To: Design team
Subject: New above-knee leg, kick-off

Our dealers, who are prosthetists with their own workshops, want a complete above-knee prosthetic leg. Its knee must adjust its own resistance at every step, under microprocessor control. They serve active wearers who walk, take stairs, kneel, swim and sometimes run. We plan 1,000 legs a year, at a factory cost of at most 4,000 US dollars each, socket included.

**Wearer and loads.** Up to 125 kg. The floor pushes with 1,600 N at heel strike and push-off, and with 2,500 N in running. The leg takes a twist of 30 N·m. The structure will be tested to ISO 10328.

**Knee.** It must hold back bending with 150 N·m from straight to 60°, and with 80 N·m at 90°. It bends at least 110° and follows a swing of 400°/s. If the battery or electronics fail, it must neither collapse nor lock: the wearer still has to walk home and sit down.

**Daily use.** 120 hours between charges, IP68, and outdoor use from -5 to 40 °C. The wearer can turn the lower leg by hand, without tools, to change shoes or get into a car.

**Size and mass.** At most 4.2 kg complete. Knee and shin go under trousers: at most 105 mm wide and 145 mm deep with the leg straight. The first build is a left leg with a size 25 foot and the knee centre about 600 mm above the sole.

**Fitting.** Dealers swap and align modules with a hex key, so we keep the trade's interfaces:
- four-sided pyramid, 17 mm across, 12 mm high, with 8° flanks, on a dome of 25 mm radius, gripped by M8 set screws
- 34 mm shin tube
- socket plate with four M6 screws on a 36 mm square

Socket, knee and foot each need at least 6° of tilt in any direction. Every socket fits one wearer only.

The designer's answer:

**What the loads ask for**

Push-off is the hard case. The ball of the foot lies about 107 mm ahead of the shin's axis, so 1,600 N there gives about 172 N·m at every pyramid up the leg. The knee's 150 N·m of braking is the other large number, and it sets the knee's brake and the frame round it.

**Braking 150 N·m on a small battery**

A motor could brake the knee and also drive it. But 150 N·m at only 60°/s is 157 W, and motor, reducer and battery would have to be built for that and still last 120 hours. The brief asks for resistance, not push. I let the wearer swing the knee from the hip and brake it with oil, so the battery feeds only small valve motors and the electronics.

A rotary vane damper on the knee axis would be compact, but its vane has straight edges and corners to seal at high pressure. A linear cylinder has round seals, which can be bought. I put its rod eye on a 25 mm crank behind the knee and its lower pivot 185 mm below the knee. With a 26 mm bore and a relief valve at 14 MPa, the rod carries 531 mm² x 14 MPa = 7.4 kN. The lever is 21.8 mm when straight, 21.5 mm at 60° and 10.9 mm at 90°, which gives 162, 160 and 81 N·m. The stroke is 36 mm. A 35 mm crank would lower the force, but the stroke would grow to about 50 mm, and the head would reach further back under the trousers.

The price is a dead centre at 112.5°. There the damper has no lever, so a deep bend is unbraked around that angle. A block stops the knee at 127.5°, before the socket meets the calf.

**Two valves, and what they do without power**

Bending and straightening need different resistance within one stride, so each has its own rotary valve, with a check valve to refill each chamber. At 400°/s the piston moves at up to 175 mm/s and draws 5.6 l/min; the check valves are rated at 12. Each valve core is 6 mm across, and its sleeve has two inlet ports facing each other, so pressure puts no side load on the core.

A 12 mm gearmotor turns each core through 90°. A torsion spring brings it back: about 22 mN·m at rest and 31 at the far stop. With up to 8 from seal and gears, the motor needs 39 mN·m against 40 rated and 100 at the peak. That is thin at the far stop, but the valve stands there only briefly. If seal and gears turn out to take more than 9, a stronger gearmotor is needed. Without power the springs open the extension valve and turn the flexion valve to a 0.5 mm safety orifice. Under 50 N·m the knee then yields by about 60°/s, so the wearer can sit down.

The entering rod displaces 36 mm x 78.5 mm² = 2.8 cm³. A 24 mm floating piston under the chamber's floor takes this in 6.2 mm. It has 4.3 mm more for oil at 85 °C, and about 2 cm³ in reserve at -10 °C.

Cylinder and valve block are one piece of 7075, milled, honed and hard-anodised. A bolted-on block would add pressure joints.

**The shank**

One frame carries knee bearings, damper pivots, electronics and tube. Milled from solid it would start as a billet of about 66 x 82 x 281 mm, over 4 kg, most of it turned to chips. At 1,000 a year and this cost limit I choose an investment casting in A356, heat-treated to T6, and machine only its fits, holes and slit. The walls get 1° of draft and thicken inward to 8.7 mm at the knee and 7 mm at the pivots.

The knee head is milled from 7075. Its 12 mm hardened shaft turns in two HK1210 needle bearings. The relief load puts 3.7 kN on each, and body weight works against it. The damper pins are stainless 420, tempered right through, in PTFE-lined bushes.

The damper hangs between the frame's walls and the electronics sit in front of them, which keeps the shank slim. Soft TPU covers are moulded.

**Pyramids and turning the leg**

The pyramid's neck is 14.2 mm square at its narrowest, with a section modulus near 455 mm³. At 172 N·m that is 380 MPa before the notch effect of the 2 mm root radius. Pure titanium of grade 2, which yields at about 275 MPa, would fail. Studs, receivers and the socket's anchor are therefore titanium grade 5. To save titanium, the knee's and the foot's pyramids are studs screwed into aluminium.

For turning the leg, a steel rotor runs in a titanium housing above the knee. A sprung lug locks it until a button is pressed. At 30 N·m the lug, 20.3 mm from the axis, carries 1.5 kN on 14 mm², or 106 MPa in shear, where even soft stainless 420 bears about 200.

**Socket and foot**

A mould would serve a single wearer, so the socket is sintered in PA12 from a scan and lacquered air-tight. Its metal anchor stands directly on the receiver, so the screws don't clamp plastic.

Carbon leaves would make a lighter foot, but they need lay-up and curing on shaped tools. Metal leaves need only cutting, bending, milling and heat treatment, and the mass limit leaves room for them. The forefoot leaf is stainless 420 at 50 HRC, tapered from 6 to 2.5 mm and slit into two toes. At push-off its first bend has about 178 N·m on 267 mm³, or 670 MPa. The heel leaf is milled from 7075 plate and lands on a rubber wedge. A flat 7075 base spring joins the toes and carries the wedge.

**Leads, assembly and service**

The angle sensor sits on the shank and reads a magnet in the shaft, so no lead crosses the knee. Six leads leave the case through slit grommets. Those to the motors and the damper's sensor have slack at the lower pivot. A receiver coil on the frame's back charges the cell through a closed lid.

Bearings, the electrical socket for the tube's lead, and stops go into the frame first. The filled damper follows from above and gets its pins, then head and shaft, then the electronics. Tube, clamp and covers close the shank. Foot, turntable and socket go on last with set screws, so a dealer can exchange each alone. The clamp's key passes through two holes in the cover.

**Check against the brief**

- Braking: met by calculation, with about 160 N·m or more up to 60°, if the relief valve never opens below 13.2 MPa. At 90° the 81 N·m leave only 1% over the target, and the valve must hold 13.9 MPa. Its maker has to state its tolerance, and its setting must rise to suit before release; to be tested.
- Bend: met, 127.5°, unbraked around 112.5°.
- Swing of 400°/s: refill flow met on the valves' rating; to be tested.
- Power loss: layout meets it; spring and seal torques are to be tested.
- 1,600 N: the stresses worked out above are below yield, which is about 830 MPa for titanium grade 5 and 1,300 for the forefoot leaf; fatigue life is to be tested.
- 2,500 N: to be tested. The forefoot leaf reaches about 1,040 MPa, and I expect the built foot to yield only a little above this load. With all of it on the ball, the pyramid's neck has 590 MPa before its notch effect, so set screws and dome must share the moment. The screws need their 15 N·m, and the lower foot bolt must stay tight.
- ISO 10328: missed. A stumble can push harder than 2,500 N, so before release the forefoot leaf must get thicker, until the foot carries the standard's ultimate load for 125 kg. That thickness has to be worked out, and it makes the foot stiffer and heavier. The rest of the structure is to be tested.
- Twist of 30 N·m: the lug holds by the sum above. I estimate the tube clamp's grip at 113 N·m; that and the tube's bond at the ankle are to be tested. So are the studs' cross pins, which would see 265 MPa if the tightened threads gave no grip. The clamp's screws stay dry and at 7 N·m, because the tube has little margin under the slit. A dealer's key can easily exceed that, so fitting the tube with a plain hex key is missed. Before release the tube's wall must grow inward. How far has to be worked out for oiled and overtightened screws; the ankle's spigot and the bung shrink with it.
- 120 hours: 1,800 mAh over an estimated 290 a day gives 6.2 days; to be tested.
- IP68: to be tested, above all at the slit lead grommets and the buzzer's opening. The stem seals, which keep oil from the motors, are to be tested too.
- -5 to 40 °C: the oil store is sized for -10 to 85 °C; how hot the oil gets on a long descent at 40 °C is to be tested. The knee warns at 75 °C oil and lets its valves go to rest at 85 °C.
- Turning by hand: met, with one button.
- Kneeling: not shown. Past 90° the braking fades, so getting down safely is to be tested, and the crank's angle must change if it fails. The load on the case's lid has to be worked out.
- Swimming: corrosion is open. The 420 leaf, and aluminium against titanium and steel, are to be tested in pool and sea water; what corrodes needs a coating.
- Mass: 3.4 kg planned. The metal leaves may bring it to 3.8, before the thicker leaf and tube. Whether these fit into the 0.4 kg left under 4.2 has to be worked out with their thickness; to be weighed.
- Size: met, about 94 mm wide and 130 mm deep.
- Knee height: met, 597 mm. The size 25 foot has its nominal length of 250 mm; with toes 6 mm shorter it would have only 244.
- Interfaces and tilt: met, 7° in any direction.
- Cost: not costed, so the 4,000 US dollars are not shown; all parts and the socket must be priced at 1,000 a year before release. The cast frame, metal leaves, screwed-in studs and bought check valves, bearings and gearmotors serve it.

Three changes due before release are not in the model yet: it still has the relief valve's setting of 14 MPa, the thinner forefoot leaf, and the thinner tube wall with the spigot and bung to match.

design.py (build123d, millimetres) builds the pieces and their assembly, and ends with product, the parts list, where each made piece names the folder of its shop programs. Its other words: bodies: what moves as one, the first standing still; joins: how the copies of a body hold; joints: a tree, each at 0 in the pose drawn; after: joints that move first; holds_by: the pair that keeps a setting, or hand, or load; lifted: off the floor for this move; flexible: thin and springy; stops: copies that meet at the end of a range; loops: pins that close a linkage; springs: their two ends; cables: drawn only; order: each copy with the way it comes from, and how far; show: about six seconds of the product at work; stands: false if it is held, hung or bolted down; mounted: what a wall, door or bench holds; comes_out: pulls right out; in_place: wound, tied or threaded where it sits; carries: the load of its use; yearly: how many are made in a year; spec: the ratings, loads, sizes and flows of such a product; drives: what moves each axis. Part 1 of 4:

FILE: design.py
"""Left above-knee prosthetic leg: socket, rotation adapter, microprocessor-controlled hydraulic knee, sensor tube and spring foot.

x points to the heel, y to the inner side, z up. The tube stands on the z axis.
"""
import functools
import itertools
import math

from build123d import *


# ---- Heights above the sole, and the knee's linkage
KNEE_X, KNEE_Z = 3, 597
KNEE_RANGE = 135 - 7.5
CRANK, CRANK_RISE = 25, 20
PIVOT_X, PIVOT_DROP = -5, 185
FOOT_DOME_Z, KNEE_DOME_Z, SOCKET_TURN = 129.5, 603, -30
EYE_X, EYE_Z = CRANK * math.cos(math.radians(CRANK_RISE)), CRANK * math.sin(math.radians(CRANK_RISE))
DAMPER_L = math.hypot(KNEE_X + EYE_X - PIVOT_X, PIVOT_DROP + EYE_Z)
DAMPER_TILT = math.degrees(math.atan2(KNEE_X + EYE_X - PIVOT_X, PIVOT_DROP + EYE_Z))

# ---- Prosthetic pyramid adapter standard: heights from the dome's centre
DOME_R, DOME_FLAT_R, DOME_RIM_R, ALIGNMENT = 25, 12.5, 19.8, 7
PYRAMID_W, PYRAMID_H, PYRAMID_FLANK, PYRAMID_BLANK_D = 17, 12, 8, 21.5
PYRAMID_ROOT_R, PYRAMID_CORNER_R = 2, 3.5  # the root's radius ends under the set screws' tips at any alignment
PYRAMID_CORNER_AT = PYRAMID_W / 2 - PYRAMID_CORNER_R
NECK_Z = math.sqrt(DOME_R**2 - DOME_FLAT_R**2)
PYRAMID_TOP = NECK_Z + PYRAMID_H
POCKET_D, RECEIVER_Z, RECEIVER_LIP_R, GRIP_Z, SET_SCREW_D, SET_SCREW_L, SET_SCREW_MOUTH, SET_SCREW_DEPTH = 30, 17.2, 19, 27.5, 8, 16, 18.5, 14.5
GRIP_R = PYRAMID_W / 2 - (PYRAMID_TOP - GRIP_Z) * math.tan(math.radians(PYRAMID_FLANK))
SEAT = [(DOME_R * math.sqrt(2) - RECEIVER_Z, RECEIVER_Z), (POCKET_D / 2, DOME_R * math.sqrt(2) - POCKET_D / 2)]  # a 90 degree cone on the dome
STUD_SEAT_Z, STUD_THREAD, STUD_END_Z, STUD_TAPPED_Z, STUD_HOLE_Z, STUD_BORE, STUD_BORE_TOP = 14.5, 16, 4, 3, 1.5, 6, 19  # the knee's and the foot's pyramid are screwed in
STUD_PIN_D, STUD_PIN_L, STUD_PIN_Z, STUD_PIN_ROOM = 3, 22, 6.5, 1.5

# ---- Four-hole socket plate: M6 on a 36 mm square
PLATE_PITCH, PLATE_W, PLATE_R, PLATE_Z, PLATE_TOP, SCALLOP_D = 36, 52, 8, 30.5, 35.5, 14
ANCHOR_D, ANCHOR_BORE, ANCHOR_T, ANCHOR_LEG_D, ANCHOR_LEG_L, ANCHOR_THREAD_L, EPOXY_BED = 66, 38, 4, 10, 9.5, 8.5, 0.25
VALVE_Z, VALVE_D, VALVE_THREAD_L, VALVE_SEAT_Y, VALVE_SEAT_D, VALVE_SEAL = 70, 16, 7, 76, 24, (18, 1.5)  # suction valve on the inner side
VALVE_RING_D, VALVE_RING_L, VALVE_FLANGE_T = 20, 8, 2.5

# ---- Rotation adapter: heights from the centre of the knee's dome (inside
BOWL_R, BOWL_WIDEST_Z, BOWL_TOP_R, BOWL_TOP = 25.5, 33.5, 24.8, 42.5
RACE_Z, RACE_D, RING_Z, RING_TOP, RING_THREAD, RING_PITCH, RING_RELIEF_L = 31.8, 45.2, 36.25, 41, 47, 0.75, 1.2
ROTOR_DOME_Z, ROTOR_NECK_D, ROTOR_NECK_R, ROTOR_PLAY, ROTOR_NOTCH_Z, RING_NOTCH_W, RING_NOTCH_DEPTH = 25.5, 41.2, 0.5, 0.02, 34.8, 3, 1.2
ROTOR_HOLLOW_D, ROTOR_HOLLOW_Z, ROTOR_ROOF_D, ROTOR_ROOF_Z = 37, 34.4, 22, 42.5
LOCK_WAY, LOCK_Z, LOCK_TRAVEL, LOCK_ROD_D, LOCK_SLOT_W, LOCK_CORNER_D = 45, 26.8, 3.8, 6, 5.05, 1.5
LOCK_LUG_FROM, LOCK_LUG_TO, LOCK_LUG_W, LOCK_LUG_H = 18.9, 21.7, 5, 7.7  # pushed in, the lug stays out of the pyramid's pocket
LOCK_FACE_R, LOCK_FACE_D, BUTTON_D, BUTTON_L, BUTTON_BORE, BUTTON_HOLLOW, BUTTON_STUB_D, BUTTON_STUB_L = 23.3, 11, 10.5, 10, 8.6, 5, 4, 3

# ---- Knee head, shaft and bearings: from the knee axis (inside
HEAD_W, HEAD_TOP, NOSE_X, NOSE_Z, NOSE_KNEE_Z, NOSE_SLOPE, LUG_X = 40, 18.5, -32, 2, 8.5, 30, 37
FORK_W, FORK_X, FORK_FLOOR_X, FORK_TOP, FORK_R = 20.4, 17.2, 12.8, 19, 3
SHAFT_D, SHAFT_L, SHAFT_BORE, SHAFT_FLAT, SHAFT_FLAT_W, SHAFT_SCREW_ROOM, SHAFT_SCREW_SLOPE = 12, 67, 7, 5.4, 8, 16, 21
EYE_PIN_D, EYE_PIN_HEAD_D, EYE_PIN_HEAD_T, EYE_PIN_KEY, EYE_KEY_DEPTH, EYE_THREAD_L = 8, 12, 3, 4, 2, 9.5
BEARING_D, BEARING_L, SEAL_L = 16, 10, 3  # needle bearing HK1210 and seal G12x16x3
WASHER_D, WASHER_T, WASHER_RECESS = 19, 2, 1.1
INSERT_D, INSERT_Y, INSERT_FLANGE_D, INSERT_SEAT_Y, INSERT_FLANGE_Y, INSERT_SPIGOT_D, INSERT_END_Y, INSERT_MOUTH_D = 19, 21.05, 25, 32.5, 33.7, 22, 36.5, 14.5
END_CAP_D, END_CAP_Y, END_CAP_ROOM_D, END_CAP_T, ANGLE_BOARD_D, ANGLE_BOARD_T, ANGLE_LEAD_WAY, ANGLE_NOTCH_W = 25, 41, 19, 1, 21.6, 1, 200, 2.5
MAGNET_D, MAGNET_SEAT_D, MAGNET_T, MAGNET_PROUD, CUP_L, CUP_FLANGE_D = 6, 6.1, 2.5, 1.2, 8, 9  # proud of the steel shaft, it gives the sensor 40 mT

# ---- Frame: tube axis and knee height are its origin
FRAME_WALL, FRAME_DRAFT, FRAME_FRONT, FRAME_HALF, FRAME_BACK, BACK_Z, BACK_SLOPE = 4.4, 1, -30, 32.7, 44.6, -183, 20
CHEEK_R, LEDGE_Y, FRAME_BACK_TOP, NECK_R = 17.5, -5, -162, 20.5
# height, half width of the front, ends of the flat side, half width of the back, wall at the sides and in front
FRAME_ROWS = [(-204, 12, -14, 17, 15.5, 3.2, 3.8), (-160, 16, -18, 30, 14.5, 3.2, 3.8), (-92, 24, -22, 31, 15.5, 3.9, FRAME_WALL), (18, 27, -24, 32, 16.5, 5.7, FRAME_WALL)]
FRAME_WAIST = [(5.5, -25, 30), (5.5, -54, 40), (25.5, -92, 20), (27, -158, 18)]
FRAME_WINDOW = [(-11, -84, 8), (11, -102, 12), (11, -152, 10), (-11, -152, 10)]
FRONT_WINDOWS = [(18, 72, -126), (26, 38, -56)]  # width, length, middle
CABLE_HOLE_Y, CABLE_HOLE_Z, CABLE_HOLE_D, COIL_HOLE_D = 7, -197, 10, 6  # the leads' plugs pass through them
DRAIN_D, DRAIN_RISE = 5, 2.8  # square to the funnel's sides, they fall outward from the floor over the tube
BOSS_Y, BOSS_FRONT, BOSS_TOP, BOSS_RAMPS, PIVOT_HUB_D = 23.8, -18, -155, (42, 30), 23  # the walls thicken inward to this at both bores; the damper's foot passes between them
PIVOT_INSERT_D, PIVOT_BOSS_Y, PIVOT_SEAT_Y, PIVOT_FLANGE_D, PIVOT_END_Y, PIVOT_BUSH_D, PIVOT_BUSH_L = 16, 23.5, 30.8, 20, 32.2, 12, 8
PIVOT_PIN_D, PIVOT_TIP_Y, PIVOT_STEP_Y, PIVOT_THREAD, PIVOT_THREAD_Y, PIVOT_KEY, PIVOT_KEY_DEPTH = 10, 4, 15.5, 8, 2, 5, 4

# ---- Stops, on the frame's front wall: x across, y up, z forward
BRIDGE_W, BRIDGE_DEPTH, BRIDGE_TOP, BRIDGE_BLOCK_Y, BRIDGE_FOOT_Y, BRIDGE_PLATE_Z, BRIDGE_SCREW_X, BRIDGE_SCREW_Y = 40, 14, 1.4, -17.5, -31, -10.5, 7, -13
PAD_L, PAD_W, PAD_H, PAD_FOOT_H, PAD_TAPER, PAD_X, PAD_Z, PAD_POCKET = 17.5, 9.5, 5.5, 2, 30, 9.75, -7.2, 5  # at one degree past straight the head lies on the bridge
STOP_W, STOP_H, STOP_T, STOP_Y, STOP_SCREW_X = 38, 12, 4, -24.5, 5

# ---- Electronics case, on the same wall
CASE_W, CASE_L, CASE_H, CASE_R, CASE_WALL, CASE_Y, CASE_SCREW_X, CASE_SCREW_Y = 42, 78, 16.6, 5, 1.8, -44, 16, 33
CASE_FLOOR, LID_GASKET_SHEET, LID_GAP, GASKET_STOP_D, LID_T, LID_CROWN_W, LID_CROWN_L, LID_CROWN_T = 1.5, 2, 1.55, 5, 2.8, 35, 57, 4.5
CELL_W, CELL_L, CELL_T = 34, 50, 10  # prismatic cell 103450
BOARD_W, BOARD_L, BOARD_T, BOARD_Z, BOARD_SCREW_Y, BOARD_BOSS_D, BOARD_NOTCH_X, BOARD_NOTCH_Y = 37, 72, 1.2, 12.4, 31.5, 5, 11, 28
BOARD_SCREW_CORE, BOARD_SCREW_DEPTH, ANGLE_SOCKET_X = 1.75, 7, 3
LEAD_D, LEAD_Z, LEAD_XS, ANGLE_LEAD_Y, SENSOR_LEAD_Y = 2, 14.8, (-9.5, -3.6, 3.6, 9.5), 12, -11.5
NOTCH_W, GROMMET_W, GROMMET_FLANGE_W, GROMMET_FLANGE_T, GROMMET_LIP_W, GROMMET_LIP_T, GROMMET_SLIT, NOTCH_LEAN = 4, 4.5, 5.3, 0.8, 5.1, 0.5, 0.3, 4
# The plugs' mouths on the main board, each with 8 mm of room before it
PLUG_Y, MOTOR_PLUG_X, TUBE_PLUG_X, COIL_PLUG_X, SIDE_PLUG_X, CELL_PLUG_AT, PLUG_ROOM = -21.5, 13, -3, 5, 10.7, (6, 29), 8
VIBRATOR_AT, VIBRATOR_D, VIBRATOR_T, BUZZER_AT, SOUND_HOLE_D, MEMBRANE_D, MEMBRANE_T = (13.5, 24), 8, 2.7, (-11.5, 22), 3, 8, 0.3
COIL_D, COIL_T, COIL_LID_W, COIL_LID_L, COIL_LID_T, COIL_LID_Z, COIL_SCREW_Y, CHARGER_RECESS, GATE_FLAT = 22, 2.2, 34, 56, 3.2, 2.4, 16.5, 1, 0.5
RIB_XS, RIB_T, RIB_Z = (-18, 15), 2, (-150, -85)
BARB_L, BARB_H, BARB, LEDGE_RIB_XS, STOP_RIB_Y, STOP_RIB_ZS = 5, 8, 1.2, (-40, 6), 22.8, (-23, -7)
TONGUE_XS, TONGUE_L, KEY_HOLE_D = (-53.9, -50.4), 10, 6

# ---- Damper: origin at the lower pivot, z along the rod (inside
BORE, ROD_D, BARREL_D, CYLINDER_TOP, CHAMBER_Z, FLOOR_Z, SPRING_SEAT_D = 26, 10, 33, 140, 58, 56, 22.5
HARD_COAT = 0.05  # half of the cylinder's hard anodising grows into its two running bores, which are drawn wider by that
MOUTH_D, MOUTH_Z, GLAND_CORE_Z, GLAND_THREAD, LEAD_IN = 27, 122, 132, 29, 30  # the seals pass the upper port in the wider mouth, and enter on cones
BASE_W, BASE_R, BASE_Z, BASE_SCREW, RESERVOIR_D, RESERVOIR_TOP = 28, 3, 14, 11, 24, 44
BLOCK_Z, BLOCK_TOP, BLOCK_FRONT, BLOCK_REAR, BLOCK_W, BLOCK_R = 44, 74, -17, 41, 41, 8
RIB_W, RIB_REAR, RIB_R, RIB_ROOT_R, RIB_TOP, RISER_X, RISER_D = 14, 26.5, 4, 8.5, 134.5, 21, 5  # in full flexion the tilted adapter passes over the rib's top
BLEED_Z, BLEED_SEAT_Y, BLEED_SEAT_D, SENSOR_AT, SENSOR_D, SENSOR_L, SENSOR_THREAD_L = 107.5, 6.5, 6.5, (4, 63), 9, 5.5, 5
VALVE_X, VALVE_Y, SLEEVE_D, SLEEVE_L, VALVE_BORE_L, CORE_D, VALVE_RANGE = 29.5, 9.5, 10, 27, 28, 6, 90
SKIRT_D, SKIRT_BORE, SKIRT_L, SLEEVE_FLANGE_T, STOP_PIN_D, STOP_PIN_L, STOP_PIN_Z, STOP_PIN_R = 13, 9.6, 9.8, 1.2, 2, 8, -1.3, 6
PORT_D, GALLERY_Z, DROP_X, THROTTLE_Z, UPPER_PORT_Z, UPPER_PORT_SLOPE, PLUG_D, PLUG_L = 4, 51.5, 9, 65, 124.6, 35, 5, 5.5
CHECK_D, CHECK_L, CHECK_Y, RISER_CHECK_Z = 8.5, 5.6, 5.4, 55  # they refill the chambers with 6 l/min at 450 degrees a second
RELIEF_VALVE_D, RELIEF_VALVE_L, RELIEF_VALVE_Y, RELIEF_VALVE_Z, RELIEF_BAR = 8, 13, -4.9, 47, 140  # it holds the rod's force to 7.4 kN
INLET_D, SLEEVE_GROOVE_D, OIL_GROOVE_W, METER_W, METER_FLOOR = 3, 8, 4.4, 0.4, 2.1
# At rest the flexion valve leaves its safety orifice open: the knee yields by 60 degrees a second under 50 N m. It is shut from 11 to 14 degrees off that stop
SAFETY_D, SAFETY_WAY, SAFETY_RISE, VALVE_SHUT = 0.5, -114, 1.4, 12.5
STEM_D, STEM_SEAL_D, STEM_SEAL_L, STEM_LIP_T = 4, 7, 2.2, 0.3
CORE_NECK_D, CORE_WEB, STEM_L, TANG_T, TANG_L, COUPLER_L, COUPLER_SCREW_Z = 3.5, 1.6, 3, 2, 4, 8.2, -6.2
# The valves' return springs give 22 mN m at rest and 31 at the other stop, against 8 at most from stem seal and gear motor
RETURN_WIRE, RETURN_R, RETURN_PITCH, RETURN_TURNS, RETURN_PRELOAD, RETURN_BEND_R, RETURN_Z, RETURN_LEGS = 0.6, 4, 0.68, 9, 210, 0.9, -9.1, (1.7, 1.7)
PISTON_Z, PISTON_TOP, PISTON_D, PISTON_POCKET, PISTON_KEY_R, BAND_SLIT, ROD_THREAD, ROD_EYE_THREAD_L = 109, 121, 25.6, 2.4, 6.7, 2, 8, 10.4
BAND_GROOVE, PISTON_GROOVE, ROD_GROOVE = (23, 112.4, 116.4), (21.1, 117.6, 119.8), (15, 133.3, 137.3)  # floor diameter and flanks
GLAND_Z, GLAND_NOSE_D, GLAND_LAND_Z, GLAND_SEAL_Z, GLAND_TOP, GLAND_KEY_R, KEY_D = 124, 22, 127, 129.4, 142, 10.8, 2.5
GUIDE_D, GUIDE_L, WIPER_D, WIPER_L, WIPER_LIP = 12, 8, 16, 3, 1.2
EYE_R, EYE_W, EYE_SHANK_FRONT, EYE_SHANK_L, BUSH_D = 9.5, 20, -7, 16, 10
# The float sinks 6.2 with the rod and 4.3 more with oil at 85 C; it rises 1.8 at -10 C, and then has 2 cm3 left for seepage
FLOAT_Z, FLOAT_TOP, FLOAT_POCKET_D, FLOAT_POCKET, FOOT_POCKET_Z = 26.5, 37.5, 18.2, 9, 11
FOOT_R, FOOT_FLANGE_T, FOOT_SPIGOT_D, FOOT_SPIGOT_L, VENT_D, BASE_THREAD_L, PLATE_THREAD_L = 8, 5, RESERVOIR_D - 0.06, 2, 2, 8.5, 7
MOTOR_PLATE_FRONT, MOTOR_PLATE_T, MOTOR_POCKET, CAP_THREAD_L = 14.5, 14, 12, 8
MOTOR_D, MOTOR_L, MOTOR_PILOT_D, MOTOR_SCREW_R, MOTOR_SHAFT_D, MOTOR_SHAFT_L, MOTOR_FLAT = 12, 34, 6, 4.75, 3, 6.5, 1
PLATE_SCREW_AT, CAP_SCREW_XS, MOTOR_CAP_L, MOTOR_CAP_T, MOTOR_CAP_WALL, MOTOR_CUP_D, GASKET_SHEET, GASKET_T = (19, 15.5), (22, 36), 37, 2.2, 1.4, 13.4, 1, 0.8
MOTOR_GROMMET_D = 8  # the motor's plug passes through its hole
# outside, wire, active coils, free length
EXTENSION_SPRING, RESERVOIR_SPRING, BUTTON_SPRING = (22, 1.5, 7.25, 84), (17.6, 1.6, 4.5, 37.5), (8, 0.6, 4, 12.5)
O_RING_SQUEEZE, FACE_SQUEEZE, O_RING_ROOM = 0.16, 0.25, 1.3

# ---- 34 mm prosthetic tube, its seat in the frame and its receiver
TUBE_D, TUBE_WALL, TUBE_Z, TUBE_TOP = 34, 2, 169, 381
SEAT_Z, SEAT_SLEEVE_D, SEAT_BORE, SEAT_TOP, SLIT_W, SLIT_L, JACK_D, JACK_THREAD_L = 333, 38, TUBE_D + 0.05, 384, 2, 18, 8.2, 10
CLAMP_D, CLAMP_H, CLAMP_SCREW_X, CLAMP_SCREW_ZS, CLAMP_SPOT_D, CLAMP_SPOT_Y, CLAMP_LUG_X, CLAMP_LUG_W = 43, 24, 23.5, (6.5, 17.5), 9, 7, 30.5, 18
ANKLE_R, ANKLE_FLATS, ANKLE_ROOF_Z, ANKLE_WEB_T, ANKLE_SPIGOT_L, ANKLE_BORE, ANKLE_ROOT_R = 25, 43.4, 35.5, 1, 35, 25, 0.8
GAUGE_Z, GAUGE_L, GAUGE_T, LEAD_COIL_R, LEAD_TURNS = 212, 12, 1.5, 9, 4  # potted in the tube's bore
BUNG_L, BUNG_WEB_T, BUNG_HOLLOW_D, BUNG_SEAL_Z, BUNG_SEAL, JACK_SEAL = 7, 2, 20, -4, (26, 2), (8, 1)

BLOCK_FLANGE_D, BLOCK_FLANGE_Z, BLOCK_FLANGE_TOP, LEG_W, LEG_X, NOSE_W, NOSE_TOP = 42, 9, 13, 26, 11, 31, -35
LEG = [(-19, 9, 3.5), (-13, -1, 10), (-6.5, -46, 7), (11, -46, 7)]
BOLT_ZS, BOLT_DS, BOLT_LS, SPRING_TOP = (123, 101), (10, 8), (35, 30), 135
FORE_T, FORE_BEND_Z, FORE_R, FORE_ANGLE, TOE_R, TOE_X = 6, 90, 53, 71, 52, -131
FORE_W, FORE_SHOULDER_Z, FORE_SLIT_W, FORE_EYE_D, TOE_SCREW_X, TOE_SCREW_Y = 54, 100, 3, 8.4, -119, 16
HEEL_T, HEEL_BEND_Z, HEEL_R, HEEL_ANGLE, HEEL_TIP_L, HEEL_W = 8, 72, 48, 68, 5, 36
# Below the block both leaves thin as their moment falls: the thickness at the end of each further straight or bend
TOE_T, HEEL_TIP_T = 2.5, 3
FORE_TAPER, HEEL_TAPER = (5.2, 3, TOE_T, TOE_T), (6, HEEL_TIP_T, HEEL_TIP_T)
SOLE_T, SOLE_OUTLINE = 5, [(-130, 24, 8), (-101, 33, 40), (8, 16, 80), (54, 17.5, 12)]
WEDGE_W, WEDGE_TOE_X, WEDGE_XS, WEDGE_FRONT_Z, WEDGE_R = 34, 12, (29, 46), 41, 2
WEDGE_CELL_D, WEDGE_CELL_Y, WEDGE_CELL_Z = 10, 7.5, 16.5
CATCH_LIP, CATCH_T, TOE_POCKET_L = 4.2, 3, 5

# ---- ISO metric screws: pitch, clearance hole, cap head
PITCH = {1.6: 0.35, 2: 0.4, 3: 0.5, 4: 0.7, 5: 0.8, 6: 1, 8: 1.25, 10: 1.5}
CLEARANCE = {1.6: 1.8, 3: 3.4, 4: 4.5, 5: 5.5, 6: 6.6, 8: 9, 10: 11}
CAP_HEAD = {1.6: (3, 1.6, 1.5), 3: (5.5, 3, 2.5), 5: (8.5, 5, 4), 8: (13, 5, 5), 10: (16, 6, 7)}  # across, high, key; low heads from M8
COUNTERSINK, CLEAR_ABOVE, GLUE, SHOULDER_LAND = 2.24, 1.5, 0.1, 0.25

# ---- Protector: knee cap and calf cover (heights from the knee axis
COVER_WALL, CALF_WALL = 2.8, 2.2
CALF_RIM = [(2, 39.5), (14, 38), (25, 35.5), (36, 31), (47, 24), (59.5, 12.5)]  # the inner edge of the scoop, from above
# height, front, then (x, y) of the shin's edge, the shield's edge, its foot, the flank, the valley, the rear panel's ridge and the back's edge
CALF_ROWS = [
    (-267, -25, (-24.7, 4), (-23.5, 9.5), (-22.3, 11.8), (-1, 26), (11, 23.5), (15, 22), (25, 8)),
    (-247, -28.5, (-28, 5), (-26, 15), (-24, 16), (-2, 29.5), (14, 25.5), (18.5, 25), (29, 10)),
    (-212, -36, (-35, 9), (-29, 25), (-25.5, 24.5), (-2, 35), (20, 29.5), (26, 29.5), (40, 14)),
    (-175, -44.7, (-43.5, 10), (-30.5, 32.5), (-26.5, 31.5), (-2, 39.5), (23, 34), (31, 34.5), (53.5, 15)),
    (-137, -53.5, (-52, 11), (-24, 39), (-19.5, 38), (1, 42.5), (24, 37), (33, 36.5), (64, 15)),
    (-102, -57, (-55.5, 14), (-34, 37), (-29.5, 37.5), (0, 44.5), (24, 40), (31, 38), (65, 14)),
    (-77, -57, (-56, 16), (-43, 33.5), (-39, 35), (-5, 44.5), (24, 41), (30, 39.5), (64, 14)),
    (-37, -60, (-59, 16), (-46, 34), (-42, 36), (-8, 45), (24, 42), (30, 40.5), (62, 14)),
]
# The knee cap and the raised band down its middle: height, front, half width
CAP_ROWS = [(-80, -57.3, 44.5), (-53, -62, 46.3), (-27, -63.5, 46.5), (-2, -63, 46.5), (8, -61.3, 46.2), (14, -58.5, 44.3), (18, -55, 40.5), (20.7, -50, 34.5), (21.7, -45, 26), (22, -41, 19)]
BAND_ROWS = [(-79, -58.8, 21), (-53, -63.5, 21), (-27, -65, 22), (2, -64.5, 22), (13, -61, 22), (20, -56.5, 21), (22.7, -52, 18.5), (23.5, -47, 15)]
CAP_NOSE, BAND_NOSE, CAP_REAR = (57, 2.5), (14, 3), 28  # length and fullness of the rounded front
# The scoop behind the knee, from the top down: x, z and the corner's radius
SCOOP = [(-37, 26, 0), (-33, 22.4, 0), (3, 22.4, 20), (22, 14, 12), (19, 2, 12), (7, -20, 40), (6, -52, 40), (14, -73, 40), (45, -112, 80), (68, -141, 0)]
# The rim of the scoop steps back: the inner half of the wall ends on this line
RIM, RIM_DEPTH = [*SCOOP[:4], (21.5, 2, 12), (10.5, -20, 40), (9.5, -52, 40), (17, -72, 40), (46.5, -111, 80), (68.5, -140, 0)], 1.4
SEAM = [(30, -37), (-31, -51), (-70, -61)]
BIB_TIP_Z, BIB_TIP_W, BIB_TOP_W, SEAM_GAP = -78, 14, 52, 0.4
# The side panel sinks behind a swept crease, and runs out into the flank along a line at its rear
CAP_PANEL = [(-47.8, -50.3), (-36, -9, 70), (-18, 11.5, 14), (20, 11.5), (20, -35.3), (-31, -47.4, 60)]
PANEL_RUN_OUT, PANEL_SINK, CREASE_YS, CREASE_LEAN = ((-2, 46.5, -40), (7, 46.5, 8)), 1.9, (30, 43, 50), 0.7  # it is turned in by so many degrees about that line
CAP_BEAD, BEAD_H = [(-52, -49.1), (-52, -51.5), (-31, -48.6, 60), (-4.5, -42.4, 1), (-4.5, -40, 0.8), (-31, -46.2, 60)], 0.7  # under the side panel
CAP_LEDGE, LEDGE_SHIFT = [(-60, 16.6), (-14, 16.6, 40), (20, 21.5), (20, 30), (-60, 30)], (-0.9, -2.6, 1.2)  # the shoulder is set in by so much over this line
GROOVE_DEPTH, GROOVE_Y, GROOVE_W, GROOVE_END_X = 1.2, 28, 3, -24
CAP_MOUTH_X, CAP_MOUTH_W, CAP_MOUTH_R = -29, 49, 16
# The hood over the tube clamp: height, x of its root and its rear, half width at the root and at the rear
HOOD_ROWS = [(-267, 14, 34.5, 20, 14), (-250, 14, 36, 21, 14.5), (-236, 14, 38.5, 21, 14.5), (-219, 14, 35, 17, 11)]
HOOD_ROOM = [(-269, 11, 31.8, 17.4, 11.4), (-205, 10, 32.6, 18.4, 12.2)]

# ---- Foot shell, size 25, left (inner side and sole
SHELL_WALL, SHELL_H = 2.5, 79
# height, front, rear, y of the front, half widths in front (inner, outer) and at the heel, fullness in front and behind
SHELL_ROWS = [
    (0, -146, 56, 6, 34, 44, 22, 3, 2.4),
    (3, -151, 62, 6, 38, 48, 27, 3, 2.4),
    (10, -153, 68, 6, 40, 50, 31, 3, 2.3),
    (18, -143, 70.5, 8, 39.5, 51, 33, 2.8, 2.3),
    (26, -124, 71, 12, 35, 52, 33.5, 2.5, 2.2),
    (36, -103, 70, 12, 30, 47, 33.5, 2.3, 2.2),
    (48, -80, 68, 9, 28, 41, 33, 2.1, 2.1),
    (60, -60, 64.5, 6, 29, 38, 33, 2, 2),
    (70, -47, 60.5, 5, 31, 37, 33, 2, 1.9),
    (79, -40, 57, 6, 33, 36, 33, 2, 1.8),
]
COLLAR, COLLAR_T, COLLAR_R = [(-29, 16, 20), (14, 31, 30), (43, 13, 14)], 4, 3  # half of the opening: x, y and the corner's radius
# tip x, y at the tip and at the root, width, height at the tip and at the root
TOES = [(-178, 30, 29, 27, 21.5, 27), (-179, 4, 6, 17.5, 17, 26), (-176, -11, -9, 16.5, 16, 24.5), (-169, -24.5, -22, 15.5, 15, 22.5), (-158, -37, -33, 14.5, 14, 20)]
TOE_ROOT_X, TOE_LIFT = -108, 2
NAIL_X, NAIL_L, NAIL_W, NAIL_DEPTH = 9.5, 13, 15, 0.6
WINDOW = [(-83, 18, 4.5), (-47, 41.5, 60), (-22, 66.5, 7), (10, 50.5, 30), (48, 70, 3.5), (44.5, 46, 14), (57.5, 26, 8), (40, 19, 14), (3, 22, 80)]
WINDOW_Y = -12
# The black sock between springs and shell. Its hem stands in the side opening as a rim
SOCK_T, HEM_W, HEM_PROUD = 1, 2.5, 0.5
SOCK_FRONT, SOCK_TOP = -112, 69

# ---- Socket (its upper half is: height above its underside, front, rear, half width
SOCKET_ROWS = [(0, -38, 38, 41), (4, -45, 43, 46), (13, -55, 49, 52), (27, -66, 55, 58), (43, -77, 61, 64), (66, -84, 68, 69), (110, -91, 76, 75), (160, -96, 81, 79), (190, -98, 83, 81)]
SOCKET_EDGE_R, SOCKET_FLOOR, SOCKET_FITTED_Z = 10, ANCHOR_LEG_L + ANCHOR_T, 110
SOCKET_WALLS = [(0, 12), (13, 8), (45, 4), (70, 3.2), (160, 3.2), (190, 5)]  # height and thickness
# The brim, as scanned from one wearer: how far it is raised, how far it stands out, and the angle of its flare
BRIM_R, BRIM = 16, [
    (10, 2, 70),  # behind, under the buttock
    (4, -12, 85),  # the seat for the ischium
    (-8, -8, 55),  # inner side, low under the pubic ramus
    (-2, 3, 45),  # the channel for the adductor tendon
    (18, -8, 45),  # in front, it holds the wearer back on the seat
    (36, 0, 30),
    (48, -4, 20),  # outer side, over the trochanter
    (32, 2, 35),
]
END_PAD_T, END_PAD_TOP, END_PAD_DISH_R, END_PAD_R = 12, 42, 90, 2

# ======== Sketch helpers


def rounded_face(corners):
    """A face in the xy plane through corners (x, y) or (x, y, radius)."""
    ends = []
    for before, here, after in zip([corners[-1], *corners], corners, [*corners[1:], corners[0]]):
        p, r = Vector(*here[:2]), here[2] if len(here) > 2 else 0
        a, b = (Vector(*before[:2]) - p).normalized(), (Vector(*after[:2]) - p).normalized()
        half = math.acos(max(min(a.dot(b), 1), -1)) / 2
        ends.append((p + a * (r / math.tan(half)), p + (a + b).normalized() * (r / math.sin(half) - r), p + b * (r / math.tan(half))) if r else (p, None, p))
    edges = []
    for (start, middle, end), following in zip(ends, [*ends[1:], ends[0]]):
        if middle is not None:
            edges.append(Edge.make_three_point_arc(start, middle, end))
        if (following[0] - end).length > 1e-6:
            edges.append(Edge.make_line(end, following[0]))
    face = Face(Wire(edges))
    return face if face.normal_at().Z > 0 else -face


def slab(face, y0, y1):
    """A side outline (x, z), drawn out from y0 to y1."""
    return Solid.extrude(Plane.XZ.offset(-y0) * face, (0, y1 - y0, 0))


def polar(r, degrees):
    return r * math.cos(math.radians(degrees)), r * math.sin(math.radians(degrees))


def steps(start, *runs, edge=0.3, inside=False):
    """The outline (r, z) of turned steps, each (diameter, end), with a chamfer on every outer corner."""
    sign, points = -1 if inside else 1, []
    for k, (d, end) in enumerate(runs):
        low, high = (edge if not 0 <= j < len(runs) else min(edge, sign * (d - runs[j][0]) / 2 - SHOULDER_LAND) for j in (k - 1, k + 1))
        points += [(d / 2 - sign * low, start), (d / 2, start + low)] if low > 0.14 and d else [(d / 2, start)]
        points += [(d / 2, end - high), (d / 2 - sign * high, end)] if high > 0.14 and d else [(d / 2, end)]
        start = end
    return points


def turned(outside, inside=None):
    """The half section of a round piece from its outlines (r, z), both rising. A third number is the radius of the arc that ends there, negative for a fillet."""
    inside = inside or [(0, outside[0][1]), (0, outside[-1][1])]
    edges = [Edge.make_line(outside[k][:2], inside[k][:2]) for k in (0, -1)]
    for line in (outside, inside):
        for a, b in zip(line, line[1:]):
            p, q = Vector(*a[:2]), Vector(*b[:2])
            if len(b) > 2:
                sag = b[2] * (1 - math.sqrt(1 - ((q - p).length / 2 / b[2]) ** 2))
                edges.append(Edge.make_three_point_arc(p, (p + q) / 2 + (q - p).normalized().cross(Vector(0, 0, 1)) * sag, q))
            else:
                edges.append(Edge.make_line(p, q))
    return Plane.XZ * Face(Wire(edges))


def band(d0, d1, z0, z1):
    """The half section of a plain ring between two diameters."""
    return turned([(d1 / 2, z0), (d1 / 2, z1)], [(d0 / 2, z0), (d0 / 2, z1)])


def seal_groove(d, cord, z, inside=False):
    """Floor diameter and flanks of an O-ring's groove at z, sealing against diameter d."""
    return d + (2 if inside else -2) * cord * (1 - O_RING_SQUEEZE), z - cord * O_RING_ROOM / 2, z + cord * O_RING_ROOM / 2


def drill(at, along, *stages, sink=0):
    """Cuts a hole into the piece in hand: stages of (diameter, depth), and a 90 degree countersink of that diameter."""
    outline, depth = [((sink or stages[0][0]) / 2, -CLEAR_ABOVE)], 0
    if sink:
        depth = (sink - stages[0][0]) / 2
        outline += [(sink / 2, 0), (stages[0][0] / 2, depth)]
    for k, (d, end) in enumerate(stages):
        outline += [(d / 2, depth)] * bool(k) + [(d / 2, end)]
        depth = end
    add(Plane(at, z_dir=along) * Solid.revolve(turned(outline), 360, Axis.Z), mode=Mode.SUBTRACT)


def tapped(d, depth):
    """The stages of a blind tapped hole."""
    return (d, depth), (d - PITCH[d], depth + 3 * PITCH[d])


def corners(x, y):
    return [(a * x, b * y) for a, b in ((1, 1), (-1, 1), (-1, -1), (1, -1))]


# ======== Sculpted bodies


def blend(rows, count):
    """So many rows at even steps, on curves that pass through the given rows and never overshoot them."""
    steps = [math.hypot(b[0] - a[0], max(abs(v - u) for u, v in zip(a[1:], b[1:]))) for a, b in zip(rows, rows[1:])]
    rates = [[(v - u) / h for u, v in zip(a, b)] for a, b, h in zip(rows, rows[1:], steps)]
    slopes = [rates[0], *([2 * p * q / (p + q) if p * q > 0 else 0 for p, q in zip(a, b)] for a, b in zip(rates, rates[1:])), rates[-1]]
    out = []
    for i in range(count):
        s, k = i * sum(steps) / (count - 1), 0
        while k < len(steps) - 1 and s > steps[k]:
            s, k = s - steps[k], k + 1
        t, h = s / steps[k], steps[k]
        out.append([(1 + 2 * t) * (1 - t) ** 2 * a + t * (1 - t) ** 2 * h * p + t * t * (3 - 2 * t) * b + t * t * (t - 1) * h * q for a, b, p, q in zip(rows[k], rows[k + 1], slopes[k], slopes[k + 1])])
    return out


def inset_points(points, by):
    """A half outline from the front (y = 0) to the rear, moved inward."""
    out = []
    for before, here, after in zip([(points[1][0], -points[1][1]), *points], points, [*points[1:], None]):
        ways = [(Vector(*b) - Vector(*a)).normalized() for a, b in ((before, here), (here, after)) if b]
        mean = sum(ways, Vector()).normalized()
        reach = by / max(mean.dot(ways[0]), 0.8)
        out.append((here[0] + mean.Y * reach, here[1] - mean.X * reach))
    return out


def inset_loop(points, by):
    """A closed clockwise outline, moved inward."""
    return inset_points([p[:2] for p in (points[-1], *points, points[0])], by)[1:-1]


def bowed(a, b, bow):
    """The middle of a side from a to b that bows outward by this share of its length."""
    return ((a[0] + b[0]) / 2 - (b[1] - a[1]) * bow, (a[1] + b[1]) / 2 + (b[0] - a[0]) * bow)


def ring(z, front, sides):
    """A symmetric outline at height z: an arc over the front, arcs and lines down each side, a line across the back."""
    def edge(points, hand):
        points = [(x, hand * y, z) for x, y in points[::hand]]
        return Edge.make_three_point_arc(*points) if len(points) == 3 else Edge.make_line(*points)

    (x0, y0), (x1, y1) = sides[0][0], sides[-1][-1]
    return Wire([edge([(x0, -y0), (front, 0), (x0, y0)], 1), *(edge(s, 1) for s in sides), edge([(x1, y1), (x1, -y1)], 1), *(edge(s, -1) for s in sides[::-1])])


@functools.cache
def calf_body(inset=0):
    """The calf cover's outer body, or the smooth room that lies so far inside it."""
    sections = []
    for z, front, *row in blend([(z, front, *(v for p in points for v in p)) for z, front, *points in CALF_ROWS], 16):
        shin, shield, foot, flank, valley, ridge, back = zip(row[::2], row[1::2])
        cheek, haunch = bowed(shin, shield, 0.07), bowed(ridge, back, 0.06)
        if inset:
            nose, shin, cheek, foot, flank, valley, haunch, back, _ = inset_points([(front, 0), shin, bowed(shin, foot, 0.08), foot, flank, valley, bowed(valley, back, 0.1), back, (back[0], 0)], inset)
            sections.append(ring(z + (-1 if not sections else 1) * inset / 4 * (z < CALF_ROWS[0][0] + 1 or z > CALF_ROWS[-1][0] - 1), nose[0], [[shin, cheek, foot], [foot, flank, valley], [valley, haunch, back]]))
        else:
            sections.append(ring(z, front, [[shin, cheek, shield], [shield, foot], [foot, flank, valley], [valley, ridge], [ridge, haunch, back]]))
    return Solid.make_loft(sections)


def hood_body(rows):
    """The hood over the clamp's lugs, or the room in it."""
    sections = []
    for z, root_x, rear, root, tip in rows:
        half = [(root_x, root), (rear - 3, tip + 1), (rear, tip - 2.5)]
        sections.append(Wire.make_polygon([(x, y, z) for x, y in half + [(x, -y) for x, y in half[::-1]]]))
    return Solid.make_loft(sections, ruled=True)


def calf_room():
    """The room in the calf cover. Behind the flanks its wall thickens toward the scoop, and nowhere overhangs."""
    sections = []
    for z in (CALF_ROWS[0][0] - 5, 0):
        half = [(-80, 60), *((x + z * DRAFT / 2, y + z * DRAFT / 2) for x, y in [(CALF_RIM[0][0], 60), *CALF_RIM])]
        sections.append(Wire.make_polygon([(x, y, z) for x, y in half + [(x, -y) for x, y in half[::-1]]]))
    return calf_body(CALF_WALL).intersect(Solid.make_loft(sections, ruled=True)).solid()


def cap_outline(z, front, half, nose, fullness):
    """Points from the rear of one flank, round the front, to the rear of the other."""
    turns = [k * math.pi / 20 for k in range(1, 11)]
    reaches = [(math.cos(t) ** fullness + math.sin(t) ** fullness) ** (-1 / fullness) for t in turns]
    side = [(front + nose * (1 - r * math.cos(t)), half * r * math.sin(t)) for t, r in zip(turns, reaches)]
    side += [(front + nose + (CAP_REAR - front - nose) * share, half) for share in (0.1, 0.3, 0.6, 1)]
    return [Vector(x, y, z) for x, y in [*side[::-1], (front, 0), *((x, -y) for x, y in side)]]


def rounded_body(rows, nose, inset=0):
    """A smooth body through rows of the knee cap, or the same so far inside it."""
    grid = [cap_outline(*row, *nose) for row in blend(rows, 30)]
    marks = [0, *itertools.accumulate((b - a).length for a, b in zip(grid[0], grid[0][1:]))]
    sections = []
    for low, row, high in zip([grid[0], *grid], grid, [*grid[1:], grid[-1]]):
        points = [p - (after - before).cross(b - a).normalized() * inset for before, p, after, a, b in zip([row[0], *row], row, [*row[1:], row[-1]], low, high)]
        if row is low or row is high:
            points = [Vector(p.X, p.Y, points[0].Z) for p in points]
        sections.append(Wire([Edge.make_spline(points, parameters=marks), Edge.make_line(points[-1], points[0])]))
    return Solid.make_loft(sections)


@functools.cache
def cap_body(inset=0):
    return rounded_body(CAP_ROWS, CAP_NOSE, inset)


def cap_hollows():
    """What the side panel and the ledge take from the cap's inner flank."""
    low, high = map(Vector, PANEL_RUN_OUT)
    near, middle, far = CREASE_YS
    outlines = [Plane.XZ.offset(-y) * rounded_face([(*p, *corner[2:]) for p, corner in zip(inset_loop(CAP_PANEL, (middle - y) * CREASE_LEAN), CAP_PANEL)]) for y in (near, far)]
    panel = Solid.make_loft([outline.outer_wire() for outline in outlines], ruled=True).cut(cap_body().rotate(Axis(low, high - low), PANEL_SINK))
    return [panel, slab(rounded_face(CAP_LEDGE), GROOVE_Y, far).cut(Pos(LEDGE_SHIFT) * cap_body())]


def scoop_body(edge=SCOOP):
    """All that lies behind the scoop's edge."""
    return slab(rounded_face([*edge, (110, edge[-1][1]), (110, 60), (edge[0][0], 60)]), -70, 70)


def cap_zone(grow=0):
    """All that lies above the seam between knee cap and calf cover, with the bib on the shin."""
    upper = slab(rounded_face([*((x, z - grow) for x, z in SEAM), (SEAM[-1][0], 40), (SEAM[0][0], 40)]), -60, 60)
    tip, top = BIB_TIP_W / 2 + grow, BIB_TOP_W / 2 + grow
    bib = Face(Wire.make_polygon([(SEAM[-1][0], y, z - grow) for y, z in ((-tip, BIB_TIP_Z), (tip, BIB_TIP_Z), (top, SEAM[1][1] - 2), (-top, SEAM[1][1] - 2))]))
    return upper.fuse(Solid.extrude(bib, (30, 0, 0))).clean()


def shell_outline(row):
    """Points round the foot at one height."""
    z, front, rear, toe_y, inner, outer, heel, n_front, n_rear = row
    points = []
    for k in range(28):
        c, s = math.cos(k * math.tau / 28), math.sin(k * math.tau / 28)
        nose = min(0.5 * (rear - front), 50)
        tail = min(0.5 * (rear - front), 44)
        n = n_rear if c > 0 else n_front
        x = (front + rear) / 2 + (rear - front) / 2 * c
        past = max((x - rear + tail) / tail, (front + nose - x) / nose, 0)
        t = min(max((rear - tail - x) / max(rear - tail - front - nose, 40), 0), 1)
        t = t * t * (3 - 2 * t)
        half = (heel + ((inner if s > 0 else outer) - heel) * t) * max(1 - min(past, 1) ** n, 0) ** (1 / n)
        points.append(Vector(x, toe_y * t + math.copysign(half, s), z))
    return points


@functools.cache
def shell_body(inset=0):
    """The foot without its toes, or the room in it."""
    grid = [shell_outline(row) for row in blend(SHELL_ROWS, 20)]
    if inset:
        moved = []
        for i, row in enumerate(grid):
            low, high = grid[max(i - 1, 0)], grid[min(i + 1, len(grid) - 1)]
            moved.append([p - (row[(k + 1) % len(row)] - row[k - 1]).cross(high[k] - low[k]).normalized() * inset for k, p in enumerate(row)])
        heights = [inset + (row[0].Z / SHELL_H) * (SHELL_H - COLLAR_T - inset) for row in grid]
        grid = [[level([row[k] for row in moved], z) for k in range(len(moved[0]))] for z in heights]
    return Solid.make_loft([hoop(row) for row in grid])


def level(line, z):
    """Where a rising line of points passes height z."""
    a, b = next(((a, b) for a, b in zip(line, line[1:]) if b.Z >= z), line[-2:])
    return a + (b - a) * ((z - a.Z) / (b.Z - a.Z))

def toe_body(toe, inset=0):
    """One toe, from its round tip back into the forefoot."""
    tip, y_tip, y_root, width, low, high = toe
    nose, length = 0.5 * width - inset, TOE_ROOT_X - tip - inset
    rows = [(nose * (1 - math.sqrt(1 - f * f)), f * nose) for f in (0.2, 0.5, 0.75, 0.92, 1)] + [(0.7 * length, nose), (length, 0.8 * nose)]
    sections = []
    for along, half in blend(rows, 26):
        t = along / length
        top, sole = low + (high - low) * t, TOE_LIFT
        plane = Plane((tip + inset + along, y_tip + (y_root - y_tip) * t, (top + sole) / 2), x_dir=(0, 1, 0), z_dir=(1, 0, 0))
        sections.append(oval(plane, half, ((top - sole) / 2 - inset) * half / nose, 2.2))
    return Solid.make_loft(sections)


def hoop(points):
    """A smooth closed outline through points."""
    return Wire([Edge.make_spline(points, periodic=True, parameters=list(range(len(points) + 1)))])


def oval(plane, a, b, n=2):
    """A smooth outline on a plane: an ellipse at n = 2, fuller above."""
    power = lambda v: math.copysign(abs(v) ** (2 / n), v)
    return hoop([plane.from_local_coords((a * power(math.sin(k * math.tau / 16)), -b * power(math.cos(k * math.tau / 16)))) for k in range(16)])


def socket_wall(z):
    return level([Vector(wall, 0, height) for height, wall in SOCKET_WALLS], z).X


def socket_line(way, rise, bulge, flare):
    """Up the socket at one angle round it: points on the outside, each with the step through the wall."""
    (c, s), points, walls = polar(1, way), [], []
    for z, front, rear, half in blend(SOCKET_ROWS, 40):
        t = max(z - SOCKET_FITTED_Z, 0) / (SOCKET_ROWS[-1][0] - SOCKET_FITTED_Z)
        out = bulge * t * t * (3 - 2 * t)
        points.append(Vector((front + rear) / 2 + ((rear - front) / 2 + out) * c, (half + out) * s, z + rise * t * t))
        walls.append(socket_wall(z))
    outward, neck = Vector(c, s), points[-1]
    for share in (0.25, 0.5, 0.75, 1):
        back, up = polar(BRIM_R, flare * share)
        points.append(neck + outward * (BRIM_R - back) + Vector(0, 0, up))
        walls.append(walls[-1])
    return [(p, (after - before).cross(Vector(-s, c)).normalized() * wall) for before, p, after, wall in zip([points[0], *points], points, [*points[1:], points[-1]], walls)]


@functools.cache
def socket_lines():
    """A line to each place of the brim, and one between each two."""
    places = []
    for k, here in enumerate(BRIM):
        around = [BRIM[(k + n) % len(BRIM)] for n in (-1, 0, 1, 2)]
        places += [here, [(9 * (b + c) - a - d) / 16 for a, b, c, d in zip(*around)]]
    return [socket_line(360 * k / len(places), *place) for k, place in enumerate(places)]


def socket_section(z, depth=1):
    """The outline at one height, so many walls inside the socket."""
    return hoop([level([p + step * depth for p, step in line], z) for line in socket_lines()])


def socket_room(low, high, depth=1):
    return Solid.make_loft([socket_section(low + (high - low) * k / 8, depth) for k in range(9)])


def socket_body():
    """Up the outside, over the brim's round edge, and down the inside to the floor."""
    rows = list(zip(*socket_lines()))
    outside = [hoop([p for p, _ in row]) for row in rows]
    inside = [socket_section(SOCKET_FLOOR), *(hoop([p + step for p, step in row]) for row in rows if row[0][0].Z > SOCKET_FLOOR)]
    rounds = [Axis((0, 0, 0), polar(1, 360 * k / len(rows[0]) - 90)) for k in range(len(rows[0]))]
    edge = [hoop([p + (step - step.rotate(axis, angle)) / 2 for (p, step), axis in zip(rows[-1], rounds)]) for angle in range(30, 180, 30)]
    skins = [Shell.make_loft(wires).face() for wires in (outside, [outside[-1], *edge, inside[-1]], inside)]
    return Solid(Shell([Face(outside[0]), *skins, Face(inside[0])])).fix()


# ======== Places

DRAFT = math.tan(math.radians(FRAME_DRAFT))
FRONT = Plane((FRAME_FRONT, 0, 0), x_dir=(0, -1, 0), z_dir=(-1, 0, -DRAFT))  # the frame's front wall
BACK = Plane((FRAME_BACK, 0, BACK_Z), x_dir=(0, 1, 0), z_dir=(1, 0, -math.tan(math.radians(BACK_SLOPE))))  # its sloping back wall
SCREW_WAYS = [Vector(*polar(math.cos(math.radians(PYRAMID_FLANK)), way), -math.sin(math.radians(PYRAMID_FLANK))) for way in (0, 90, 180, 270)]
SCREW_TIPS = [Vector(*polar(GRIP_R, way), GRIP_Z) for way in (0, 90, 180, 270)]
LOCK = Plane((0, 0, LOCK_Z), x_dir=(0, 0, 1), z_dir=(*polar(1, LOCK_WAY), 0))  # z runs out along the lock rod
SHAFT_SCREW_WAY = Vector(-1, 0, 0).rotate(Axis.Y, SHAFT_SCREW_SLOPE)
NOSE_FACE = SHAFT_SCREW_WAY.dot(Vector(NOSE_X, 0, NOSE_KNEE_Z))
HEAD_DOME = Vector(-KNEE_X, 0, KNEE_DOME_Z - KNEE_Z)
VALVES = [(VALVE_X, -VALVE_Y), (VALVE_X, VALVE_Y)]  # flexion, extension
MOTOR_Z = BLOCK_Z - MOTOR_PLATE_T
CASE_SCREWS = corners(CASE_SCREW_X, CASE_SCREW_Y)
STANDING = (Align.CENTER, Align.CENTER, Align.MIN)
UP, DOWN, AFT, FORE, INWARD, OUTWARD = (0, 0, 1), (0, 0, -1), (1, 0, 0), (-1, 0, 0), (0, 1, 0), (0, -1, 0)


# ======== Pyramid adapters


def cut_pyramid(at=(0, 0, 0)):
    """Undercuts the four flanks of the round stub on a dome and rounds the corners between them. The root's radius runs all round."""
    lean, outer = PYRAMID_H * math.tan(math.radians(PYRAMID_FLANK)), DOME_FLAT_R + 1
    flank = rounded_face([(PYRAMID_W / 2 - lean, NECK_Z, PYRAMID_ROOT_R), (outer, NECK_Z), (outer, PYRAMID_TOP), (PYRAMID_W / 2, PYRAMID_TOP)])
    side = slab(flank, -PYRAMID_CORNER_AT, PYRAMID_CORNER_AT)
    corner = Solid.revolve(Plane.XZ.offset(-PYRAMID_CORNER_AT) * flank, 90, Axis((PYRAMID_CORNER_AT, PYRAMID_CORNER_AT, 0), UP))
    for way in (0, 90, 180, 270):
        add([Location(at, (0, 0, way)) * cut for cut in (side, corner)], mode=Mode.SUBTRACT)


def dome_outline(z, rim=DOME_RIM_R):
    """A dome about height z with the stub for its pyramid."""
    stub = PYRAMID_BLANK_D / 2
    return [(rim, z + math.sqrt(DOME_R**2 - rim**2)), (stub, z + math.sqrt(DOME_R**2 - stub**2), DOME_R), (stub, z + PYRAMID_TOP)]


SET_SCREW_HOLES = [(tip + way * SET_SCREW_MOUTH, -way) for tip, way in zip(SCREW_TIPS, SCREW_WAYS)]


def tap_set_screws():
    for mouth, way in SET_SCREW_HOLES:
        drill(mouth, way, (SET_SCREW_D, SET_SCREW_DEPTH))


STUD = ([*steps(STUD_END_Z, (STUD_THREAD, STUD_SEAT_Z), edge=0.6)[:2], (STUD_THREAD / 2, STUD_SEAT_Z), (DOME_RIM_R, STUD_SEAT_Z), *dome_outline(0)],
        [(STUD_BORE / 2, STUD_END_Z), (STUD_BORE / 2, STUD_BORE_TOP), (0, STUD_BORE_TOP), (0, PYRAMID_TOP)])
STUD_RELIEF = STUD_THREAD - 1.4, STUD_SEAT_Z - 2, STUD_SEAT_Z


def make_pyramid_stud():
    """Tightened to 60 N m with its flanks square, it stays down on its seat under the leg's moment. A cross pin then takes the twist."""
    with BuildPart() as stud:
        revolve(turned(*STUD), Axis.Z)
        revolve(band(STUD_RELIEF[0], STUD_THREAD + 1, *STUD_RELIEF[1:]), Axis.Z, mode=Mode.SUBTRACT)
        cut_pyramid()
        drill((STUD_THREAD / 2, 0, STUD_PIN_Z), FORE, (STUD_PIN_D, STUD_THREAD + 1))
    return stud.part


def seat_stud(centre, foot, rear):
    """Adds a stud's collar from height foot over this dome centre, with its thread, and its pin's hole from a face so far behind the centre."""
    add(Pos(centre) * Solid.revolve(band(0, 2 * DOME_RIM_R, foot, STUD_SEAT_Z), 360, Axis.Z))
    drill(Vector(0, 0, STUD_SEAT_Z) + centre, DOWN, (STUD_THREAD, STUD_SEAT_Z - STUD_TAPPED_Z), (STUD_THREAD - 1, STUD_SEAT_Z - STUD_HOLE_Z))
    drill(Vector(rear, 0, STUD_PIN_Z) + centre, FORE, (STUD_PIN_D - 0.02, rear + STUD_PIN_L / 2), (STUD_PIN_D - 0.2, rear + STUD_PIN_L / 2 + STUD_PIN_ROOM))


# ======== Socket


PLATE_SCREWS = corners(PLATE_PITCH / 2, PLATE_PITCH / 2)
SOCKET_SCREWS = [Vector(x, y).rotate(Axis.Z, SOCKET_TURN) for x, y in PLATE_SCREWS]
SUCTION = Plane(((SOCKET_ROWS[5][1] + SOCKET_ROWS[5][2]) / 2, VALVE_SEAT_Y, VALVE_Z), z_dir=INWARD)
VALVE_BOSS_L = 2 * VALVE_RING_L
VALVE_RING = steps(-VALVE_RING_L, (VALVE_RING_D, -VALVE_FLANGE_T), (VALVE_SEAT_D, 0)), steps(-VALVE_RING_L, (VALVE_D, 0), edge=0, inside=True)


def make_socket():
    boss = Solid.make_cone(VALVE_SEAT_D / 2 + 4, VALVE_SEAT_D / 2 + 1, VALVE_BOSS_L - VALVE_FLANGE_T, SUCTION.offset(-VALVE_BOSS_L))
    with BuildPart() as socket:
        add(socket_body())
        fillet(socket.faces().sort_by(Axis.Z)[0].edges(), SOCKET_EDGE_R)
        add(boss.cut(socket_room(VALVE_Z - VALVE_SEAT_D, VALVE_Z + VALVE_SEAT_D, 0.5)))
        drill(SUCTION.origin, OUTWARD, (VALVE_RING_D + 2 * EPOXY_BED, VALVE_BOSS_L))
        revolve(band(ANCHOR_BORE - 2 * EPOXY_BED, ANCHOR_D + 2 * EPOXY_BED, ANCHOR_LEG_L, SOCKET_FLOOR + 1), Axis.Z, mode=Mode.SUBTRACT)  # the anchor lies flush in the floor
        for place in SOCKET_SCREWS:
            drill(place, UP, (ANCHOR_LEG_D + 2 * EPOXY_BED, SOCKET_FLOOR))
    return socket.part


def make_valve_ring():
    """Bonded into the socket's wall, it has the thread and the sealing face for the suction valve."""
    with BuildPart() as seat:
        revolve(turned(*VALVE_RING), Axis.Z)
    return seat.part


def make_end_pad():
    """Closed-cell foam, dished to the stump's end, over floor and anchor. It fits every socket: only their upper parts differ."""
    with BuildPart() as pad:
        add(socket_room(SOCKET_FLOOR, END_PAD_TOP))
        middle = pad.faces().sort_by(Axis.Z)[-1].center()
        with Locations((middle.X, 0, SOCKET_FLOOR + END_PAD_T + END_PAD_DISH_R)):
            Sphere(END_PAD_DISH_R, rotation=(0, -90, 0), mode=Mode.SUBTRACT)
        fillet(pad.faces().sort_by(Axis.Z)[-1].edges(), END_PAD_R)
    return pad.part


def make_socket_anchor():
    """Bedded in epoxy, it shuts the floor air-tight: its threads are blind. Its legs stand on the receiver, so the screws clamp metal alone."""
    with BuildPart() as anchor:
        revolve(band(ANCHOR_BORE, ANCHOR_D, ANCHOR_LEG_L, SOCKET_FLOOR), Axis.Z)
        chamfer(anchor.edges().filter_by(GeomType.CIRCLE).group_by(Axis.Z)[-1], 1)
        with Locations(*PLATE_SCREWS):
            Cylinder(ANCHOR_LEG_D / 2, ANCHOR_LEG_L, align=STANDING)
        for x, y in PLATE_SCREWS:
            drill((x, y, 0), UP, *tapped(6, ANCHOR_THREAD_L))
    return anchor.part


PLATE_BLANK_R = 34
SOCKET_RECEIVER = [(RECEIVER_LIP_R, RECEIVER_Z), (20.5, 19.5), (23, PLATE_Z), (PLATE_BLANK_R, PLATE_Z), (PLATE_BLANK_R, PLATE_TOP)], [*SEAT, (POCKET_D / 2, PLATE_TOP)]


def scallop(way):
    """The room for a screw's head between two of the receiver's lugs."""
    near = (PLATE_PITCH - SCALLOP_D) / 2
    return Rot(0, 0, way) * rounded_face([(near, near, SCALLOP_D / 2), (PLATE_BLANK_R, near), (PLATE_BLANK_R, PLATE_BLANK_R), (near, PLATE_BLANK_R)])


def make_socket_receiver():
    with BuildPart() as receiver:
        revolve(turned(*SOCKET_RECEIVER), Axis.Z)
        with BuildSketch():
            RectangleRounded(PLATE_W, PLATE_W, PLATE_R)
        extrude(amount=PLATE_TOP + 1, mode=Mode.INTERSECT)
        extrude([scallop(way) for way in (0, 90, 180, 270)], PLATE_Z, mode=Mode.SUBTRACT)
        for x, y in PLATE_SCREWS:
            drill((x, y, PLATE_Z), UP, (CLEARANCE[6], PLATE_TOP - PLATE_Z), sink=COUNTERSINK * 6)
        tap_set_screws()
    return receiver.part


# ======== Rotation adapter

BOWL = ([(RECEIVER_LIP_R + 0.5, RECEIVER_Z), (BOWL_R, BOWL_WIDEST_Z, 26), (BOWL_TOP_R, BOWL_TOP - 0.6, 55), (BOWL_TOP_R - 0.6, BOWL_TOP)],
        [*SEAT, (POCKET_D / 2, RACE_Z), (RACE_D / 2, RACE_Z), (RACE_D / 2, RING_Z), (RING_THREAD / 2, RING_Z), (RING_THREAD / 2, BOWL_TOP)])


RING_RELIEF = RING_THREAD + 0.2, RING_Z, RING_Z + RING_RELIEF_L  # the ring is tightened on the shoulder under it
LOCK_CORNERS = [(LOCK_LUG_TO - 0.3, hand * (LOCK_LUG_W / 2 - 0.6)) for hand in (1, -1)]


def lock_slot(way, r0, r1):
    """A slot for the lock's lug between two radii."""
    half = LOCK_SLOT_W / 2
    return Rot(0, 0, way) * rounded_face([(r0, -half), (r1, -half, 1), (r1, half, 1), (r0, half)])


def make_adapter_housing():
    with BuildPart() as housing:
        revolve(turned(*BOWL), Axis.Z)
        revolve(band(0, *RING_RELIEF), Axis.Z, mode=Mode.SUBTRACT)
        tap_set_screws()
        drill(LOCK.from_local_coords((0, 0, BOWL_R)), -LOCK.z_dir, (LOCK_FACE_D, BOWL_R - LOCK_FACE_R), (LOCK_ROD_D, BOWL_R - DOME_FLAT_R))
        extrude(Pos(0, 0, LOCK_Z) * lock_slot(LOCK_WAY, DOME_FLAT_R, LOCK_LUG_TO), RACE_Z - LOCK_Z + 0.5, mode=Mode.SUBTRACT)
        for x, y in LOCK_CORNERS:  # they clear the lug's corners
            drill(Vector(x, y, RACE_Z).rotate(Axis.Z, LOCK_WAY), DOWN, (LOCK_CORNER_D, RACE_Z - LOCK_Z - 1))
    return housing.part


ROTOR_RACE_D, ROTOR_RACE_TOP = RACE_D - 0.04, RING_Z - ROTOR_PLAY
